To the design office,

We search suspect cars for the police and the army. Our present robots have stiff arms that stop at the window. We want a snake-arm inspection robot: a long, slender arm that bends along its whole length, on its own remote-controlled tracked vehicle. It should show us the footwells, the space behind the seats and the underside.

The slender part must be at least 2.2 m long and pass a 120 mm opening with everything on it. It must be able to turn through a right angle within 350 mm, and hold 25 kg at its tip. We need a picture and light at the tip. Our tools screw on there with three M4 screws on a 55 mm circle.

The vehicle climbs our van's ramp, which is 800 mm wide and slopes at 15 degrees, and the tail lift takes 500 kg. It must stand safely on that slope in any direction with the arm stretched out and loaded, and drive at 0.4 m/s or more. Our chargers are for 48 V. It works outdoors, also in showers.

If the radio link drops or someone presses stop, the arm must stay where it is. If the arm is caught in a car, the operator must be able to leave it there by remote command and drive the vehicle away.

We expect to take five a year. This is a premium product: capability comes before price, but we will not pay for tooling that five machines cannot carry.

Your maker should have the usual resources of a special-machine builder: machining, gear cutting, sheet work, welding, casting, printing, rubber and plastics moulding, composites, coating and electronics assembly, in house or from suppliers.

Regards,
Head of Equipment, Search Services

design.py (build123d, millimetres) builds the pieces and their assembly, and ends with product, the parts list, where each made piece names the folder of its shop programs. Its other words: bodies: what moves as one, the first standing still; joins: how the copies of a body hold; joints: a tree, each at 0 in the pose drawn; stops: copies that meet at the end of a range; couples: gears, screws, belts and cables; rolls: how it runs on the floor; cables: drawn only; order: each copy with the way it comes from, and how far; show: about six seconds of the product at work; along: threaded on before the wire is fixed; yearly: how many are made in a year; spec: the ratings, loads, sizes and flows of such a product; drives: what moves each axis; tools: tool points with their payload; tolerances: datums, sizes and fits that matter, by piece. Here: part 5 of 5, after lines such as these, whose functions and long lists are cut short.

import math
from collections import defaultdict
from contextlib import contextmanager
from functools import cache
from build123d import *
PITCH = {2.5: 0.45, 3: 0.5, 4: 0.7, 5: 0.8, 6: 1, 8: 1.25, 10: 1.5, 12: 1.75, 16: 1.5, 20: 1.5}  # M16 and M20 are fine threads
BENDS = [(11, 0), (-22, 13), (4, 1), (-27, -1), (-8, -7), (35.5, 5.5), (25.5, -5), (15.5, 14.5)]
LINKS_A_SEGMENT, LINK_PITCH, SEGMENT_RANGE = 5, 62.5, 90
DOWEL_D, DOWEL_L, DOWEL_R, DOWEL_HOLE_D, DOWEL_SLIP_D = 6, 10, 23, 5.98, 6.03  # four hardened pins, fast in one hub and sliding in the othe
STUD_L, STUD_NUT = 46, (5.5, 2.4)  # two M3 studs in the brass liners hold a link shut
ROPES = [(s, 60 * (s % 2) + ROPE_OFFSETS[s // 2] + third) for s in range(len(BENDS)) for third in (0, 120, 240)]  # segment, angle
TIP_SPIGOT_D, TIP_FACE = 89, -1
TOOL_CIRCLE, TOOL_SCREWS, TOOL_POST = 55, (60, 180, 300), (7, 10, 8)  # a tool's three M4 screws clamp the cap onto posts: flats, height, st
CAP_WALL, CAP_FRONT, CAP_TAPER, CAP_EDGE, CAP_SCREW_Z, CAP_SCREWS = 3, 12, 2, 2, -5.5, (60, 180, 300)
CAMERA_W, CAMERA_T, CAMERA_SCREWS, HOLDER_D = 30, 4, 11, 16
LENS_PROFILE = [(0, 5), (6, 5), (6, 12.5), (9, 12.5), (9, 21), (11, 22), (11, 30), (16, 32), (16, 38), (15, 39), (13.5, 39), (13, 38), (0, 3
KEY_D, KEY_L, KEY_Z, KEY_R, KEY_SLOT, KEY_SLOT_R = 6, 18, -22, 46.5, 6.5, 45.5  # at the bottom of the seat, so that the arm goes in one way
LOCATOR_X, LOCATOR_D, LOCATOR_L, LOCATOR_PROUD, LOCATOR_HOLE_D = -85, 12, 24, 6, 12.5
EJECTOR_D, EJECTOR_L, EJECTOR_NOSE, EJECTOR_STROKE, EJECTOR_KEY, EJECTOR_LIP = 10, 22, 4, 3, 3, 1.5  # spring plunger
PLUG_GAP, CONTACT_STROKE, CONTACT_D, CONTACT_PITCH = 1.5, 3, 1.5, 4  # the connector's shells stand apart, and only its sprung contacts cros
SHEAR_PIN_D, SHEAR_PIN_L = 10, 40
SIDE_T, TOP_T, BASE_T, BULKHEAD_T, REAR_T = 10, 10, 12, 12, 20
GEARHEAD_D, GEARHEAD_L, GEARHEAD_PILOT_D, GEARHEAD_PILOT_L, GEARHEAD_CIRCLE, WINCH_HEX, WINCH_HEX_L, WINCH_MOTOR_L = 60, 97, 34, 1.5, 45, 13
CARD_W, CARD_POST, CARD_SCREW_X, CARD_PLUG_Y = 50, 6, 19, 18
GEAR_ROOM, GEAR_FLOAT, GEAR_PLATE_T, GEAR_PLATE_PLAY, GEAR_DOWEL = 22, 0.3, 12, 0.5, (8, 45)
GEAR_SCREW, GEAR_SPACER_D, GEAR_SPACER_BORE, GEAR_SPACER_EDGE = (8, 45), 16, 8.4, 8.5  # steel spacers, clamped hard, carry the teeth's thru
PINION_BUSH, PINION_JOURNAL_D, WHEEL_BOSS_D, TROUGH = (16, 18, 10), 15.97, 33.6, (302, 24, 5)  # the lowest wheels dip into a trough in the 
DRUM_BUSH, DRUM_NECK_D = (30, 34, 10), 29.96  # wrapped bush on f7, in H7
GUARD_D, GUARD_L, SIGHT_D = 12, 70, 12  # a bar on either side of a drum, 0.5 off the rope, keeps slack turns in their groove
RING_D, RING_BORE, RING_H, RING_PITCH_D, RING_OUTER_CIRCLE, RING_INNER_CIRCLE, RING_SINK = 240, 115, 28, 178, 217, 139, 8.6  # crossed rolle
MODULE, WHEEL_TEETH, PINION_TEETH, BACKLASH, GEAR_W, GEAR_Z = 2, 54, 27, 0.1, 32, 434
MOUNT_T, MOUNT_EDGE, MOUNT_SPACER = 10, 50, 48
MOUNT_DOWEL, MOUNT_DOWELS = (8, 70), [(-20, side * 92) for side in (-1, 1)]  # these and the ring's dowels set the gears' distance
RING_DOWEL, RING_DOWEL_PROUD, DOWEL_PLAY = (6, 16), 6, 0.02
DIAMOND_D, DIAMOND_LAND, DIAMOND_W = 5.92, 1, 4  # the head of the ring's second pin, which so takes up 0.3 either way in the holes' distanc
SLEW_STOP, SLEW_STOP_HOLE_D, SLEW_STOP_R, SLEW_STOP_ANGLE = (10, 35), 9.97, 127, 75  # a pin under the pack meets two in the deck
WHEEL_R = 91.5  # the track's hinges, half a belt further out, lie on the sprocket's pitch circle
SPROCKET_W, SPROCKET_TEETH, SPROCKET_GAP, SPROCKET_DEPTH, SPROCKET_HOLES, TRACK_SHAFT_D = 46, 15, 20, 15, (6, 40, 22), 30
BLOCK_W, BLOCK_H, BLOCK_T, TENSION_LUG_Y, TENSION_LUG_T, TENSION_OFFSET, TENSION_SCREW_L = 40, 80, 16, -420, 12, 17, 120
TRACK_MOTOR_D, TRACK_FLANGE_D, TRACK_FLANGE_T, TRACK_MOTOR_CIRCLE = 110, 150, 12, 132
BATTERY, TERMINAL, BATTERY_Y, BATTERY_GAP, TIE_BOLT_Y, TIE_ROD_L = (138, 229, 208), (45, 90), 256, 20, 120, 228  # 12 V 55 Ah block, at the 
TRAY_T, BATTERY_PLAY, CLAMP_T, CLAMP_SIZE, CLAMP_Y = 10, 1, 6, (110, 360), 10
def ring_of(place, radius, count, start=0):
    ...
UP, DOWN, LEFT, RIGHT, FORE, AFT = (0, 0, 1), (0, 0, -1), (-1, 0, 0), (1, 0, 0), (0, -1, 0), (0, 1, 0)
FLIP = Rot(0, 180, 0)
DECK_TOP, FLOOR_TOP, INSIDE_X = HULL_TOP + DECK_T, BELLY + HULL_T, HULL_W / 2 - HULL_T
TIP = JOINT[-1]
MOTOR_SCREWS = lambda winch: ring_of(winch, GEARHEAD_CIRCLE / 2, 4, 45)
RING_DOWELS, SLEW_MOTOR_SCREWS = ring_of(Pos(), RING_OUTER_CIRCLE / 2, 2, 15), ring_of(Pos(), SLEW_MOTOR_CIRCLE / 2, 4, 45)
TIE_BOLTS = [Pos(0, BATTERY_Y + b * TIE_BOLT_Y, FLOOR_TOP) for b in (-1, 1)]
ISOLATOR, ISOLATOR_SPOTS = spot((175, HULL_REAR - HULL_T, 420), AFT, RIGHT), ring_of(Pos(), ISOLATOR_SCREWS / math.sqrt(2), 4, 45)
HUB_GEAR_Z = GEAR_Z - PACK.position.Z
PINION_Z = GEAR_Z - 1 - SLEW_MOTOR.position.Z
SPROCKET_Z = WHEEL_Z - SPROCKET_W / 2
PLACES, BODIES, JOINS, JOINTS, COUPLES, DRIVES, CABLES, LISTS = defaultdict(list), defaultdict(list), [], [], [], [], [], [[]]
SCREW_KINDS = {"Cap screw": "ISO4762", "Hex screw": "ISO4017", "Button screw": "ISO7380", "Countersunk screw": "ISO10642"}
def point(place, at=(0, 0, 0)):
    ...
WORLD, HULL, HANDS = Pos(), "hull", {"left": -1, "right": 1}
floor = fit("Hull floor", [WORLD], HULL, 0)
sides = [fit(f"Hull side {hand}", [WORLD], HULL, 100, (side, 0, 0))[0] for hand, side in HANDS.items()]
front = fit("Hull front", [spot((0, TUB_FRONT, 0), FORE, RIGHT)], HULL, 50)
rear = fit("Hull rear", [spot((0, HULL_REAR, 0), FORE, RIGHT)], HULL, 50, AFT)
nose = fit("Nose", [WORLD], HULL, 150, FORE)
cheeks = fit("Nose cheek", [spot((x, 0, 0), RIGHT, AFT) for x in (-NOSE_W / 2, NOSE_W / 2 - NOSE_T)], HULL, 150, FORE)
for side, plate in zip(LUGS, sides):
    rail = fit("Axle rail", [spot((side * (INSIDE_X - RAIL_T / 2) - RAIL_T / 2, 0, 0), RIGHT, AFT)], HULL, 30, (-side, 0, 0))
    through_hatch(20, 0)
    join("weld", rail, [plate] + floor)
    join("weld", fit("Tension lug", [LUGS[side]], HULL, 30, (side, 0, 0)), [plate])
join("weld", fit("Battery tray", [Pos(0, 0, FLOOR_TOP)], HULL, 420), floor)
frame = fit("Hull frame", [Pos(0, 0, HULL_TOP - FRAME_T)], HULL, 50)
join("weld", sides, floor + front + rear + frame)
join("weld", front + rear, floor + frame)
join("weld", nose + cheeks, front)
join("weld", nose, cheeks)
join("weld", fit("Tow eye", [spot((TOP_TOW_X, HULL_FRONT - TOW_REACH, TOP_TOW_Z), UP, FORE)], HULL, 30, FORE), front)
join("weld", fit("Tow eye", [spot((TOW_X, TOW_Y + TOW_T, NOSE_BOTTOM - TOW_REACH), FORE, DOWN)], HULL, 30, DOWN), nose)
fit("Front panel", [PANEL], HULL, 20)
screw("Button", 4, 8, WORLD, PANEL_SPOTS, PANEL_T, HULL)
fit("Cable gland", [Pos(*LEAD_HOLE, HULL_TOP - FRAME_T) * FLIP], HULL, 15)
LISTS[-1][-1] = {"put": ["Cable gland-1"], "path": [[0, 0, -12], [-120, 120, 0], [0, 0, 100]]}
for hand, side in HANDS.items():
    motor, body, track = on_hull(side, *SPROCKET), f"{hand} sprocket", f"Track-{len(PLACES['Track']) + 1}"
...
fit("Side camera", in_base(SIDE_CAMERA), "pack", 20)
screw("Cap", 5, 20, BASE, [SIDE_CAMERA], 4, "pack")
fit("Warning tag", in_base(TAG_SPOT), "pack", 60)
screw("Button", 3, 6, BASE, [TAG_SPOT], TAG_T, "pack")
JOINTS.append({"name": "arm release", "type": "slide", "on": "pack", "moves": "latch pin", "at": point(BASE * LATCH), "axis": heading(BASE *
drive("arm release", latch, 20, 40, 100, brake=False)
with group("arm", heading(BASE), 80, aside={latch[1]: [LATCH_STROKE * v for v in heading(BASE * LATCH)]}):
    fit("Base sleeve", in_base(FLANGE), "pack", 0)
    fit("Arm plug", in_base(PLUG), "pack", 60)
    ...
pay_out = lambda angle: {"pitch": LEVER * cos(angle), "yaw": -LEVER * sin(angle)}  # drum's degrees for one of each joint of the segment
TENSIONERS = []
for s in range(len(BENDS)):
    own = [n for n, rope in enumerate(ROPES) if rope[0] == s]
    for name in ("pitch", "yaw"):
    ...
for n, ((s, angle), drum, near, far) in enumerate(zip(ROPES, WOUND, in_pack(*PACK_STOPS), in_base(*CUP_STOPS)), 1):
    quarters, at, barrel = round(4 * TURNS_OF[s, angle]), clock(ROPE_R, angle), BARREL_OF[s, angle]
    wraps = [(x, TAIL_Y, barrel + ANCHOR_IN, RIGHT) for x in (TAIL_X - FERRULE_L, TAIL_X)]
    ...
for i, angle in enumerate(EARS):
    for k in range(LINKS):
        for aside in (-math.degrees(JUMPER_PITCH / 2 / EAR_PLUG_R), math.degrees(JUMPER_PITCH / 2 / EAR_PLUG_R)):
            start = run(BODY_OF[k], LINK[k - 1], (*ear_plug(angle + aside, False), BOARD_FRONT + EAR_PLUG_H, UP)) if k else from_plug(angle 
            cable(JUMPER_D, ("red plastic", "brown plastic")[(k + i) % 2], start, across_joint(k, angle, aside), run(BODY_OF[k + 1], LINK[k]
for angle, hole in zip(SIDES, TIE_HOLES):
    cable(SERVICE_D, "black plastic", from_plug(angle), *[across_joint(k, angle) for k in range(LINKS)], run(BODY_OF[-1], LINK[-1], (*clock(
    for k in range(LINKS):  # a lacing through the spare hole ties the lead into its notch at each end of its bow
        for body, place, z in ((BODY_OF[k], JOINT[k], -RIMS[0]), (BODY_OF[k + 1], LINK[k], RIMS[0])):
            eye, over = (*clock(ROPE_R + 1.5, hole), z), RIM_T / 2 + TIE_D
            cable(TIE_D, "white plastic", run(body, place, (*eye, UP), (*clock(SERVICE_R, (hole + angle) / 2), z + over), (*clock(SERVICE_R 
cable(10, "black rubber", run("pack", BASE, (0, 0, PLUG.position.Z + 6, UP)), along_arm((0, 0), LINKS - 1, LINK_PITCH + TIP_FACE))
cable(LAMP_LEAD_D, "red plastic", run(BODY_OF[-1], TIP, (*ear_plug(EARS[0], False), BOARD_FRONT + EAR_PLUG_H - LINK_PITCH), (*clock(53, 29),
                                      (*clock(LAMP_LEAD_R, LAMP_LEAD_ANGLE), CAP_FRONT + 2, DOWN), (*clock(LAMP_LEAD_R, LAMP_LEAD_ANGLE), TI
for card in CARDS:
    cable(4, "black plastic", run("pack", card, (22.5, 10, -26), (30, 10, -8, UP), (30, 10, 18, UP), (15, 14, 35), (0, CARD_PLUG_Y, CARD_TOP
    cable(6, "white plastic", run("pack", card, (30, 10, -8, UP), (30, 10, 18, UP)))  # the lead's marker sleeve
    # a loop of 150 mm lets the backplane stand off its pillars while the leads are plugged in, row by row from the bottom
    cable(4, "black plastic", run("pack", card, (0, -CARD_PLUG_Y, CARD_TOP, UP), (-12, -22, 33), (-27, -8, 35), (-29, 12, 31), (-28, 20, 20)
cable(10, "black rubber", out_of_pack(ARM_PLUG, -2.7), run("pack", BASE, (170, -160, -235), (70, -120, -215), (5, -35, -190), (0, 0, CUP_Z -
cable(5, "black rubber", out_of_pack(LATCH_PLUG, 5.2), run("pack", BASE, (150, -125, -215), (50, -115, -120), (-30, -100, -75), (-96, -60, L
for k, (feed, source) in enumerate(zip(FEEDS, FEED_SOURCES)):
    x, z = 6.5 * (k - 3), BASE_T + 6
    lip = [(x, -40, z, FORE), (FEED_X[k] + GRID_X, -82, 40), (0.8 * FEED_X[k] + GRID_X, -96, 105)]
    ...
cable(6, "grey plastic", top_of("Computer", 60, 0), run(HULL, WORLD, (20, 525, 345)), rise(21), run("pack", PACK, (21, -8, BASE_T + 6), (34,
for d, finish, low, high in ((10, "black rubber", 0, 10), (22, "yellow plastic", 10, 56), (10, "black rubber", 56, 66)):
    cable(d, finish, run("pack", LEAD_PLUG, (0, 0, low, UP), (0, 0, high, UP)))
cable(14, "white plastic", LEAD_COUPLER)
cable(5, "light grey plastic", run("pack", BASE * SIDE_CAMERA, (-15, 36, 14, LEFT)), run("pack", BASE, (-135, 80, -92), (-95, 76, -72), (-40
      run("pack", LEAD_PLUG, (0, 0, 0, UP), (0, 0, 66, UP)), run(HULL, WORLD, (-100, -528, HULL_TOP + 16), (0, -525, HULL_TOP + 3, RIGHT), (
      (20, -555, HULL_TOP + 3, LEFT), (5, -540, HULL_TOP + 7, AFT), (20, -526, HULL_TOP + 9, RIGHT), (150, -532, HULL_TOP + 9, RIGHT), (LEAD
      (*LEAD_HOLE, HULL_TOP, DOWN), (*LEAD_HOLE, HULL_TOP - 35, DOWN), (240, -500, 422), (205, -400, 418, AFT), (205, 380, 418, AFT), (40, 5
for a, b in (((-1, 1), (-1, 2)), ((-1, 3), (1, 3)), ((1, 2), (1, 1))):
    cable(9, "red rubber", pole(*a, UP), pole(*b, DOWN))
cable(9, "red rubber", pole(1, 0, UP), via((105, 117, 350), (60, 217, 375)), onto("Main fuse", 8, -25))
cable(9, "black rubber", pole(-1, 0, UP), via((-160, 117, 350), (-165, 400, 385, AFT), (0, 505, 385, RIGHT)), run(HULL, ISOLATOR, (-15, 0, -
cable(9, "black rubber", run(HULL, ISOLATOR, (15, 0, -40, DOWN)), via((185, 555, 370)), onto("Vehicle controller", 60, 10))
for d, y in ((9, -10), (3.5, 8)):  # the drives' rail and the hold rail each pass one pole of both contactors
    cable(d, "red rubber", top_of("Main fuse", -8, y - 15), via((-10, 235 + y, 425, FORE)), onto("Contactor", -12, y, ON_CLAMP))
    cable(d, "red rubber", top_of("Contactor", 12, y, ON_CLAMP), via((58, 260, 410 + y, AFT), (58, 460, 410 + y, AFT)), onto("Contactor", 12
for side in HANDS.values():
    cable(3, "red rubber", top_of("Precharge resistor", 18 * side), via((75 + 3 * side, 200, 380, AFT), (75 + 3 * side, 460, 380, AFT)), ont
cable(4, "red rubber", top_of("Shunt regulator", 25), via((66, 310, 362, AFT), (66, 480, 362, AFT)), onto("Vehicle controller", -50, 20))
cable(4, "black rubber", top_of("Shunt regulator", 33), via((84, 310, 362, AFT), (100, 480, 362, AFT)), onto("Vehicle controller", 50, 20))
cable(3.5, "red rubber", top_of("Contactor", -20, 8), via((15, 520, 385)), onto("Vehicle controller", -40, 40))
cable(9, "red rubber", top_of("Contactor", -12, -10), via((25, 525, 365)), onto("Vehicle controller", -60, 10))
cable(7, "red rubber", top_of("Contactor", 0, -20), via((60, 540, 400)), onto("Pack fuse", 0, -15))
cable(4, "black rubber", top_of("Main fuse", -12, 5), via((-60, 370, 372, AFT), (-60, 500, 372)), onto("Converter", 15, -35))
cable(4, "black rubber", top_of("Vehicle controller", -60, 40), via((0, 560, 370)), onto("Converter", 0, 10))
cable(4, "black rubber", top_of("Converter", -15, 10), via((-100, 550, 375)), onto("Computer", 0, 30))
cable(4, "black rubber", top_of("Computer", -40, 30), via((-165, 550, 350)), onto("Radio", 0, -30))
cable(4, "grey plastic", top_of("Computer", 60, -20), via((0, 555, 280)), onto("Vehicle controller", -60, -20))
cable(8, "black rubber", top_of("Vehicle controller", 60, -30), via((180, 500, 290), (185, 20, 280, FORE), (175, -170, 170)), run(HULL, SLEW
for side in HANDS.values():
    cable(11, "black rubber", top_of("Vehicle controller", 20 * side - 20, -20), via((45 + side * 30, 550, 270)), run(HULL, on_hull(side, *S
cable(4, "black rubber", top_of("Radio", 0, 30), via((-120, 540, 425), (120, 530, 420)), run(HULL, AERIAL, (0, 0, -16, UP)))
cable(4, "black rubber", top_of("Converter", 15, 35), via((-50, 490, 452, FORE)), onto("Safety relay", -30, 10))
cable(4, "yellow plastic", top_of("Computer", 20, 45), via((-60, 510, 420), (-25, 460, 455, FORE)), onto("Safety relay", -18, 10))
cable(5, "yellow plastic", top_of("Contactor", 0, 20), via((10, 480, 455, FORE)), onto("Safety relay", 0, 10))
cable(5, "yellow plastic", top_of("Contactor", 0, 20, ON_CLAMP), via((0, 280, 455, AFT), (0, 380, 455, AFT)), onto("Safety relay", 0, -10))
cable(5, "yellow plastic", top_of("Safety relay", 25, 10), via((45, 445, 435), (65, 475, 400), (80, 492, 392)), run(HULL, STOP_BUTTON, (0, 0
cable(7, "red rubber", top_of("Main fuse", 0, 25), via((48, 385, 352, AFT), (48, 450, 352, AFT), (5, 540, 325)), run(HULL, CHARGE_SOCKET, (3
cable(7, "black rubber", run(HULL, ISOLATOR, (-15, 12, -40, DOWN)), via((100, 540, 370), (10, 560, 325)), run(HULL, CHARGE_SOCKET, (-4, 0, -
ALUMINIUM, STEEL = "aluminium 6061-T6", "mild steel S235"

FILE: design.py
MADE = {
    (ALUMINIUM, "black anodised"): ["Tip vertebra", "Tip cap", "Conduit cup", "Wheel", "Sprocket", "Guide ring"],
    (ALUMINIUM, "#a8923e anodised"): ["Base sleeve"],
    ("aluminium 7075-T6", "#a8923e anodised"): ["Base flange"],
    ("aluminium 7075-T6", "black anodised"): ["Vertebra", "Front vertebra", "Anchor vertebra", "Joint ball"],
    (ALUMINIUM, "aluminium"): ["Root plate", "Side beam", "Corner post", "Corner strap", "Pack side left", "Pack side right", "Pack base", "Pack top", "Motor bulkhead", "Rear plate",
                               "Board pillar", "Board post", "Pack foot", "Pack toe", "Slew mount", "Deck", "Front panel", "Gear plate"],
    (STEEL, "#24282a paint"): ["Hull floor", "Hull side left", "Hull side right", "Hull front", "Hull rear", "Hull frame", "Nose", "Nose cheek", "Tow eye", "Tension lug", "Rear lid",
                               "Axle rail", "Battery tray"],
    (STEEL, "zinc steel"): ["Battery clamp", "Tension block"],
    ("steel C45", "blackened steel"): ["Axle", "Idler axle", "Slew hub", "Slew pinion", "Winch drum", "Short drum"],
    ("case-hardening steel 16MnCr5", "blackened steel"): ["Winch pinion", "Winch wheel"],
    ("alloy steel 42CrMo4", "blackened steel"): ["Twist key"],
    ("stainless steel 304", "stainless steel"): ["Interleaf", "Outer interleaf"],
    ("stainless spring steel 301", "stainless steel"): ["Ferrule keeper"],
    ("free-cutting steel 11SMnPb30", "blackened steel"): ["Conduit stop"],
    ("brass C360", "brass"): ["Brass liner"],
    ("rubber", "black rubber"): ["Rubber shell", "Soft rubber shell"],
    ("PP", "#d8d2a8 plastic"): ["Warning tag"],
    ("FR4", "green plastic"): ["Link board", "Lamp board", "Backplane"],
    ("FR4", "black plastic"): ["Servo card"],
}


def thread(male, d, start, end, pitch=None):
    return {"male": male, "d": d, "pitch": pitch or PITCH[d], "from": list(start), "to": list(end)}


def tapped_at(d, depth, spots):
    return [thread(False, d, point(s), point(s, (0, 0, -depth))) for s in spots]


def stub(d, length, pitch=None):
    return [thread(True, d, (0, 0, 0), (0, 0, -length), pitch)]


def bought(name, material, finish, grams, threads=(), **more):
    return {"bought": name, "material": material, "finish": finish, "grams": grams, **({"threads": list(threads)} if threads else {}), **more}


WINCH_MOTOR = "DC servo gear motor 48 V 150 W, 60 mm planetary gearhead 216:1, 50 N m, hexagon socket output, with torque sensor, spring brake and multi-turn absolute encoder"
SLEW_GEAR_MOTOR = "DC servo gear motor 48 V 150 W, 115 mm planetary gearhead 512:1, 180 N m, with spring brake and multi-turn absolute encoder"
TRACK_MOTOR = "DC servo gear motor 48 V 750 W, planetary gearbox 60:1, 120 N m, with spring brake and encoder"
SLEWING_RING, STOP_UNIT = "bolted crossed roller bearing 115 x 240 x 28, with two dowel holes, static 135 kN", "mushroom stop button for a 22 mm hole, latching, 2 NC in its barrel"
ISOLATOR_UNIT, P_CLIP = "battery isolator switch 60 V 300 A, on and off, for mounting behind a panel", "P-clip 16 mm, band 12 wide, rubber-lined steel, M5"
SOLENOID, WHEEL_RINGS = "solenoid bolt 48 V 20 W, 6 mm stroke, spring extended, M16 x 1.5 nose", "double-row ball bearing 3205-2RS, 25 x 52 x 20.6"
PLUNGER, DRUM_RINGS = "spring plunger M10 x 22, pin, socket, steel, 20 to 35 N", "ball bearing 6006-2RS, 30 x 55 x 13"
BOUGHT = {
    **{name: {"bought": f"{SCREW_KINDS[name.rsplit(' ', 1)[0]]} {name.split()[-1]}"} for name in PLACES if " screw M" in name},
    "Lock nut M8": {"bought": "ISO7040 M8"},
    "Nut M10": {"bought": "ISO4032 M10"},
    "Washer M5": {"bought": "ISO7089 M5"},
    "Tie rod": {"bought": f"ROD M8x{TIE_ROD_L}"},
    "Locating dowel": {"bought": f"ISO2338 {LOCATOR_D}x{LOCATOR_L}"},
    "Seat key": {"bought": f"ISO2338 {KEY_D}x{KEY_L}"},
    "Ring dowel": {"bought": "ISO2338 {}x{}".format(*RING_DOWEL)},
    "Mount dowel": {"bought": "ISO2338 {}x{}".format(*MOUNT_DOWEL)},
    "Shear pin": {"bought": f"ISO2338 {SHEAR_PIN_D}x{SHEAR_PIN_L}"},
    "Cable gland": {"bought": "GLAND M16", "finish": "black plastic"},
    "Nut M3": {"bought": "ISO4032 M3"},
    "Link stud": {"bought": f"ROD M3x{STUD_L}"},
    "Gear dowel": {"bought": "ISO2338 {}x{}".format(*GEAR_DOWEL)},
    "LED": {"bought": "LED 5", "finish": "clear"},
    "Link dowel": bought(f"hardened dowel pin {DOWEL_D} m6 x {DOWEL_L}, steel, ISO 8734", "hardened steel, 60 HRC", "ground steel", 2.2),
    "Diamond pin": bought(f"diamond locating pin, press-fit shank {RING_DOWEL[0]} m6, head {DIAMOND_D} x {RING_DOWEL_PROUD}", "hardened steel, 60 HRC", "ground steel", 2.9),
    "Stop pin": bought("hardened dowel pin {} m6 x {}, steel, ISO 8734".format(*SLEW_STOP), "hardened steel, 60 HRC", "ground steel", 21),
    "Drum bush": bought("wrapped composite bush {} x {} x {}".format(*DRUM_BUSH), "mild steel strip with sintered bronze and PTFE lining", "tin-plated steel", 15),
    "Pinion bush": bought("wrapped composite bush {} x {} x {}".format(*PINION_BUSH), "mild steel strip with sintered bronze and PTFE lining", "tin-plated steel", 4),
    "Drum bearing outer ring": bought(DRUM_RINGS, "bearing steel", "ground steel", 80),
    "Drum bearing inner ring": bought(DRUM_RINGS, "bearing steel", "ground steel", 38),
    "Drum circlip": bought("bore circlip DIN 472 55 x 2, groove 58 x 2.15", "spring steel", "blackened spring steel", 9.5, flexible=True),
    "Gear spacer": bought(f"steel round spacer M{GEAR_SCREW[0]} x {GEAR_ROOM}, plain, outside {GEAR_SPACER_D}", "mild steel", "zinc steel", 25),
    "Rope guard": bought(f"acetal round spacer M6 x {GUARD_L}, plain, outside {GUARD_D}", "acetal", "white plastic", 8.2),
    "Tail ferrule": bought("swage stop with rounded ends for 4 mm wire rope", "stainless steel", "stainless steel", 2.5),
    "Bore liner": bought(f"polyamide tube 60 x 2, cut to {BASE_T - HUB_GEAR_Z:.0f}, with rounded ends", "pa6", "black plastic", 41),
    "Ejector": bought(PLUNGER, "mild steel", "blackened steel", 8.4, stub(EJECTOR_D, EJECTOR_L)),
    "Ejector pin": bought(PLUNGER, "hardened steel", "hardened steel", 0.8),
    "Tool post": bought("male-female hexagon standoff M4 x 10 + 8, 7 across flats, steel", "steel", "blackened steel", 3.3, stub(4, TOOL_POST[2]) + tapped_at(4, TOOL_POST[1] - 2, [Pos(0, 0, TOOL_POST[1])])),
    "Wheel bearing outer ring": bought(WHEEL_RINGS, "bearing steel", "ground steel", 125),
    "Wheel bearing inner ring": bought(WHEEL_RINGS, "bearing steel", "ground steel", 55),
    "Bore circlip": bought("bore circlip DIN 472 52 x 2, groove 55 x 2.15", "spring steel", "blackened spring steel", 8.8, flexible=True),
    "Shaft circlip": bought("shaft circlip DIN 471 25 x 1.2, groove 23.9 x 1.3", "spring steel", "blackened spring steel", 1.8, flexible=True),
    "Washer M12": bought("hardened clamping washer DIN 6340 M12, 35 x 5", "steel", "blackened steel", 32),
    "Eye bolt": bought("eye bolt DIN580 M8, 140 kg, steel C15E, zinc-plated", "forged steel C15E", "zinc steel", 47, stub(8, 13)),
    "Mount spacer": bought(f"aluminium round spacer M8 x {MOUNT_SPACER}, plain, outside 20", "aluminium", "aluminium", 34),
    "Lamp spacer": bought("aluminium round spacer M4 x 3, plain, outside 8", "aluminium", "aluminium", 0.3),
    "Lead grommet": bought("silicone sleeve for a 2 mm lead, 4 outside, 5 long", "silicone", "black rubber", 0.1),
    "Ferrule": bought("swage stop for 4 mm wire rope", "stainless steel", "stainless steel", 2.7),
    "Winch motor": bought(WINCH_MOTOR, "steel", "black paint", 2600, tapped_at(6, 12, MOTOR_SCREWS(WORLD)) + tapped_at(3, CARD_POST, [Pos(side * CARD_SCREW_X, 0, -WINCH_MOTOR_L - CARD_POST) * FLIP for side in (-1, 1)])),
    "Winch motor shaft": bought(WINCH_MOTOR, "steel", "ground steel", 45),
    "Slew motor": bought(SLEW_GEAR_MOTOR, "steel", "black paint", 10500, tapped_at(8, 16, SLEW_MOTOR_SCREWS)),
    "Slew motor shaft": bought(SLEW_GEAR_MOTOR, "steel", "ground steel", 510, tapped_at(12, 28, [Pos(0, 0, PINION_Z + GEAR_W + 1.5)])),
    "Track motor": bought(TRACK_MOTOR, "steel", "black paint", 9500, tapped_at(8, TRACK_FLANGE_T, ring_of(FLIP, TRACK_MOTOR_CIRCLE / 2, 6, 90))),
    "Track motor shaft": bought(TRACK_MOTOR, "steel", "ground steel", 950, tapped_at(12, 28, [Pos(0, 0, SPROCKET_Z + SPROCKET_W - 1)])),
    "Slewing ring outer": bought(SLEWING_RING, "bearing steel", "ground steel", 3971),
    "Slewing ring inner": bought(SLEWING_RING, "bearing steel", "ground steel", 2829, tapped_at(8, RING_H, ring_of(Pos(0, 0, RING_H), RING_INNER_CIRCLE / 2, 12))),
    "Track": bought("rubber link track 120 mm wide, 40 mm pitch, with cleats and driving lugs", "rubber", "black rubber", 7200),
    "Latch solenoid": bought(SOLENOID, "steel", "zinc steel", 120, stub(16, 14)),
    "Latch pin": bought(SOLENOID, "steel", "ground steel", 18),
    "Arm plug": bought("flat-faced breakaway connector, 19 pads that take 1 mm of offset, flange mounted", "aluminium", "nickel", 55),
    "Arm socket": bought(f"flat-faced breakaway connector, 19 spring contacts of {CONTACT_STROKE} mm stroke, flange mounted", "aluminium", "nickel", 39),
    "Charging socket": bought("circular panel socket, 2 poles, 60 V 20 A, M20 x 1.5", "brass", "nickel", 30, stub(20, 10)),

    "Feed terminal": bought("board blade 6.3 mm with insulated flag receptacle, 24 A", "brass", "yellow plastic", 2.5),
    "Cable saddle": bought("self-adhesive cable saddle 19 x 19", "pa66", "white plastic", 2),
    "Cable clip": bought(P_CLIP, "zinc steel", "zinc steel", 6.8, flexible=True),
    "Cable clip liner": bought(P_CLIP, "rubber", "black rubber", 1.7, flexible=True),
    "Isolator": bought(ISOLATOR_UNIT, "pa66", "black plastic", 170, tapped_at(5, 10, ISOLATOR_SPOTS)),
    "Isolator knob": bought(ISOLATOR_UNIT, "pa66", "red plastic", 15),
    "Camera": bought("board camera 12 V 1.2 W, 30 x 30, M12 lens mount", "aluminium", "black paint", 16, [thread(False, 12, (0, 0, CAMERA_T), (0, 0, LENS_PROFILE[2][1] - TIP_FACE), 0.5)]),
    "Lens": bought("wide-angle lens with waterproof front, M12 x 0.5", "aluminium", "black anodised", 28, [thread(True, 12, (0, 0, LENS_PROFILE[2][1]), (0, 0, LENS_PROFILE[1][1]), 0.5)]),
    "Side camera": bought("bullet camera 12 V 1.5 W, 28 x 70, with foot", "aluminium", "black anodised", 90),
    "Battery": bought("sealed lead-acid battery 12 V 55 Ah", "abs", "dark grey plastic", 17000),
    "Vehicle controller": bought("three-channel DC servo drive 48 V 60 A, CAN, with encoder inputs, and a separate feed for its gate drivers and brake outputs", "aluminium", "black anodised", 1100),
    "Computer": bought("fanless embedded computer 12 V 25 W, two CAN ports, video inputs, two relay outputs", "aluminium", "aluminium", 900),
    "Radio": bought("radio modem with video link, 12 V 6 W", "aluminium", "aluminium", 200),
    "Converter": bought("DC/DC converter 48 V to 12 V 150 W", "aluminium", "black anodised", 350),
    "Contactor": bought("two-pole DC contactor 12 V coil, 200 A, with mirror contact", "pa66", "black plastic", 430),
    "Safety relay": bought("two-channel safety relay 12 V 3 W, with feedback loop and one on-delayed output", "pa66", "yellow plastic", 260),
    "Precharge resistor": bought("wirewound resistor 10 ohm 50 W, aluminium housed", "aluminium", "aluminium", 45),
    "Shunt regulator": bought("shunt regulator (brake chopper) 60 V with its resistor, 1500 W for 1 s", "aluminium", "black anodised", 220),
    "Pack fuse": bought("fuse box 58 V, two 20 A blade fuses on one feed", "pa66", "black plastic", 45),
    "Main fuse": bought("fuse box 58 V, 150 A main, two 20 A branches and one of 10 A", "pa66", "black plastic", 120),
    "Aerial": bought("whip aerial 300 mm, M10 stud", "brass", "black rubber", 85, stub(10, 16)),
    "Stop button": bought(STOP_UNIT, "pa6", "black plastic", 42, stub(22, 13, 1.5)),
    "Stop button head": bought(STOP_UNIT, "pa6", "red plastic", 14),
    "Stop button nut": bought(STOP_UNIT, "pa6", "grey plastic", 4, [thread(False, 22, (0, 0, 0), (0, 0, 6), 1.5)]),
}
PIECES = {**{name: {"folder": name.lower().replace(" ", "_"), "material": material, "finish": finish} for (material, finish), names in MADE.items() for name in names}, **BOUGHT}
PIECES["Warning tag"]["flexible"] = PIECES["Ferrule keeper"]["flexible"] = True
PIECES["Soft rubber shell"]["folder"] = PIECES["Rubber shell"]["folder"]
PIECES["Battery tray"]["threads"] = tapped_at(8, TRAY_T, [s * Pos(0, 0, TRAY_T - FLOOR_TOP) for s in TIE_BOLTS])
PIECES["Tension lug"]["threads"] = tapped_at(10, TENSION_LUG_T, [Pos(0, 0, TENSION_LUG_T)])


def shape(bends, slew=0, ahead=0):
    """The joints' values for these bends of the segments, with the vehicle so far ahead."""
    change = [{"pitch": (new[0] - old[0]) / LINKS_A_SEGMENT, "yaw": (new[1] - old[1]) / LINKS_A_SEGMENT} for new, old in zip(bends, BENDS)]
    move = {f"{name} {LINKS_A_SEGMENT * s + 1}": value for s, pair in enumerate(change) for name, value in pair.items()}
    for n in TENSIONERS:
        segment, angle = ROPES[n]
        move[f"winch {n + 1}"] = round(sum(pay_out(angle)[name] * value for pair in change[:segment + 1] for name, value in pair.items()))
    return {**move, "slew": slew, "roll": ahead, **{f"{hand} track": round(math.degrees(ahead / WHEEL_R)) for hand in HANDS}}


OVER_THE_SILL = [(-25, 10), (-20, -10), (10, -15), (25, -10), (15, 10), (10, 25), (-10, 30), (-45, 25)]
INTO_THE_FOOTWELL = [(-15, -8), (-25, 5), (-10, 12), (20, 10), (25, -10), (30, -25), (40, -30), (50, -20)]
UNDER_THE_FLOOR = [(30, 8), (15, -10), (-20, -12), (-25, 0), (0, 15), (0, 25), (-15, 20), (-45, 10)]

# Supply: four 12 V batteries in series give 48 V, through the 150 A main fuse; the charging socket and the converter have 20 A branches.
#   The isolator parts the batteries' minus from everything but the charging socket.
#   48 V drives, 150 A: two contactors in series feed the vehicle controller (two track motors, 32 A each at peak; slew motor, 5 A; their brakes and
#     encoders share each motor's cable) and, by two pairs of 4 mm2 through the slew hub's liner, the backplane. Each pair has a 20 A fuse for its 24 A blades;
#     half of the ropes pay out while the others pull, and the computer slows a move that would draw over 40 A.
#   Backplane: a 6.3 A fuse and one lead to each of the 24 servo cards (3.5 A rated, 5.2 A at peak), each with its motor, brake, torque sensor and encoder
#     on a short lead; it also switches the latch solenoid (0.4 A).
#   48 V hold rail, 10 A, through the contactors' second poles: every brake coil and gate driver, and the cards' logic (5 A). No motor can feed it back.
#   12 V, 12 A, from the converter, on the common minus: computer, radio, safety relay, side camera, and through backplane and arm plug the link boards, lamps and tip camera (1.5 A).
#   CAN runs from the computer to the vehicle controller, to the backplane and its cards, and by the jumpers from link board to link board; the last one ends the bus.
#   Release: the latch pin is drawn while the ropes are still taut, then all drums pay out until the ropes lift their tail ferrules out and draw them through the conduits.
#   Stop: the button's two contacts and the computer's watchdog, which drops without the radio link, go to the safety relay. It opens both contactors: without the hold rail
#     every brake closes, and the ropes stay taut. The shunt regulator holds the bus under 60 V while the motors run down.
#   Start: only if both mirror contacts show open contactors. The first charges the bus through the resistor (5 A); the second, which bridges it, closes 0.5 s later.
product = {
    "name": "Snake-arm inspection robot",
    "yearly": 5,
    "pieces": PIECES,
    "bodies": dict(BODIES),
    "joins": JOINS,  # every screw is also set with a medium thread locker, which is not listed
    "joints": JOINTS,
    "stops": [{"joint": "slew", "at": end, "between": [pin] + pack_stop} for end, pin in zip(SLEW_ENDS, deck_stops)],
    "couples": COUPLES,
    "drives": DRIVES,
    "tolerances": {"together": [["Side beam", "Root plate"], ["Side beam", "Corner post"], ["Rear plate", "Corner post"]]},  # the shear pins' holes
    # Stretched out with the full payload it stands on a slope of an estimated 19 degrees ahead and 17 sideways, and a dead stop from full speed does not throw it over.
    # The controller's load chart for that payload: 60 degrees in each of the first four segments, 60 between neighbours, and 260 N m of twist, which the keys carry.
    # It also counts each rope's bends, by which the ropes are changed: the rims have room for no thicker one.
    "tools": [{"on": "Tip cap-1", "at": point(TIP, (0, 0, CAP_FRONT)), "payload_kg": 25}],
    "rolls": {"along": list(FORE), "wheels": []},
    "cables": CABLES,
    "order": LISTS[0],
    "show": [
        {"light": True, "seconds": 0.3},
        {"move": shape(OVER_THE_SILL, 20, 150), "seconds": 1.5},
        {"move": shape(INTO_THE_FOOTWELL, -10, 400), "seconds": 1.4},
        {"move": shape(UNDER_THE_FLOOR, 12, 250), "seconds": 1.7},
        {"move": shape(BENDS), "seconds": 1.3},
    ],
    "spec": {"grams": 450000, "volts": 48},
}
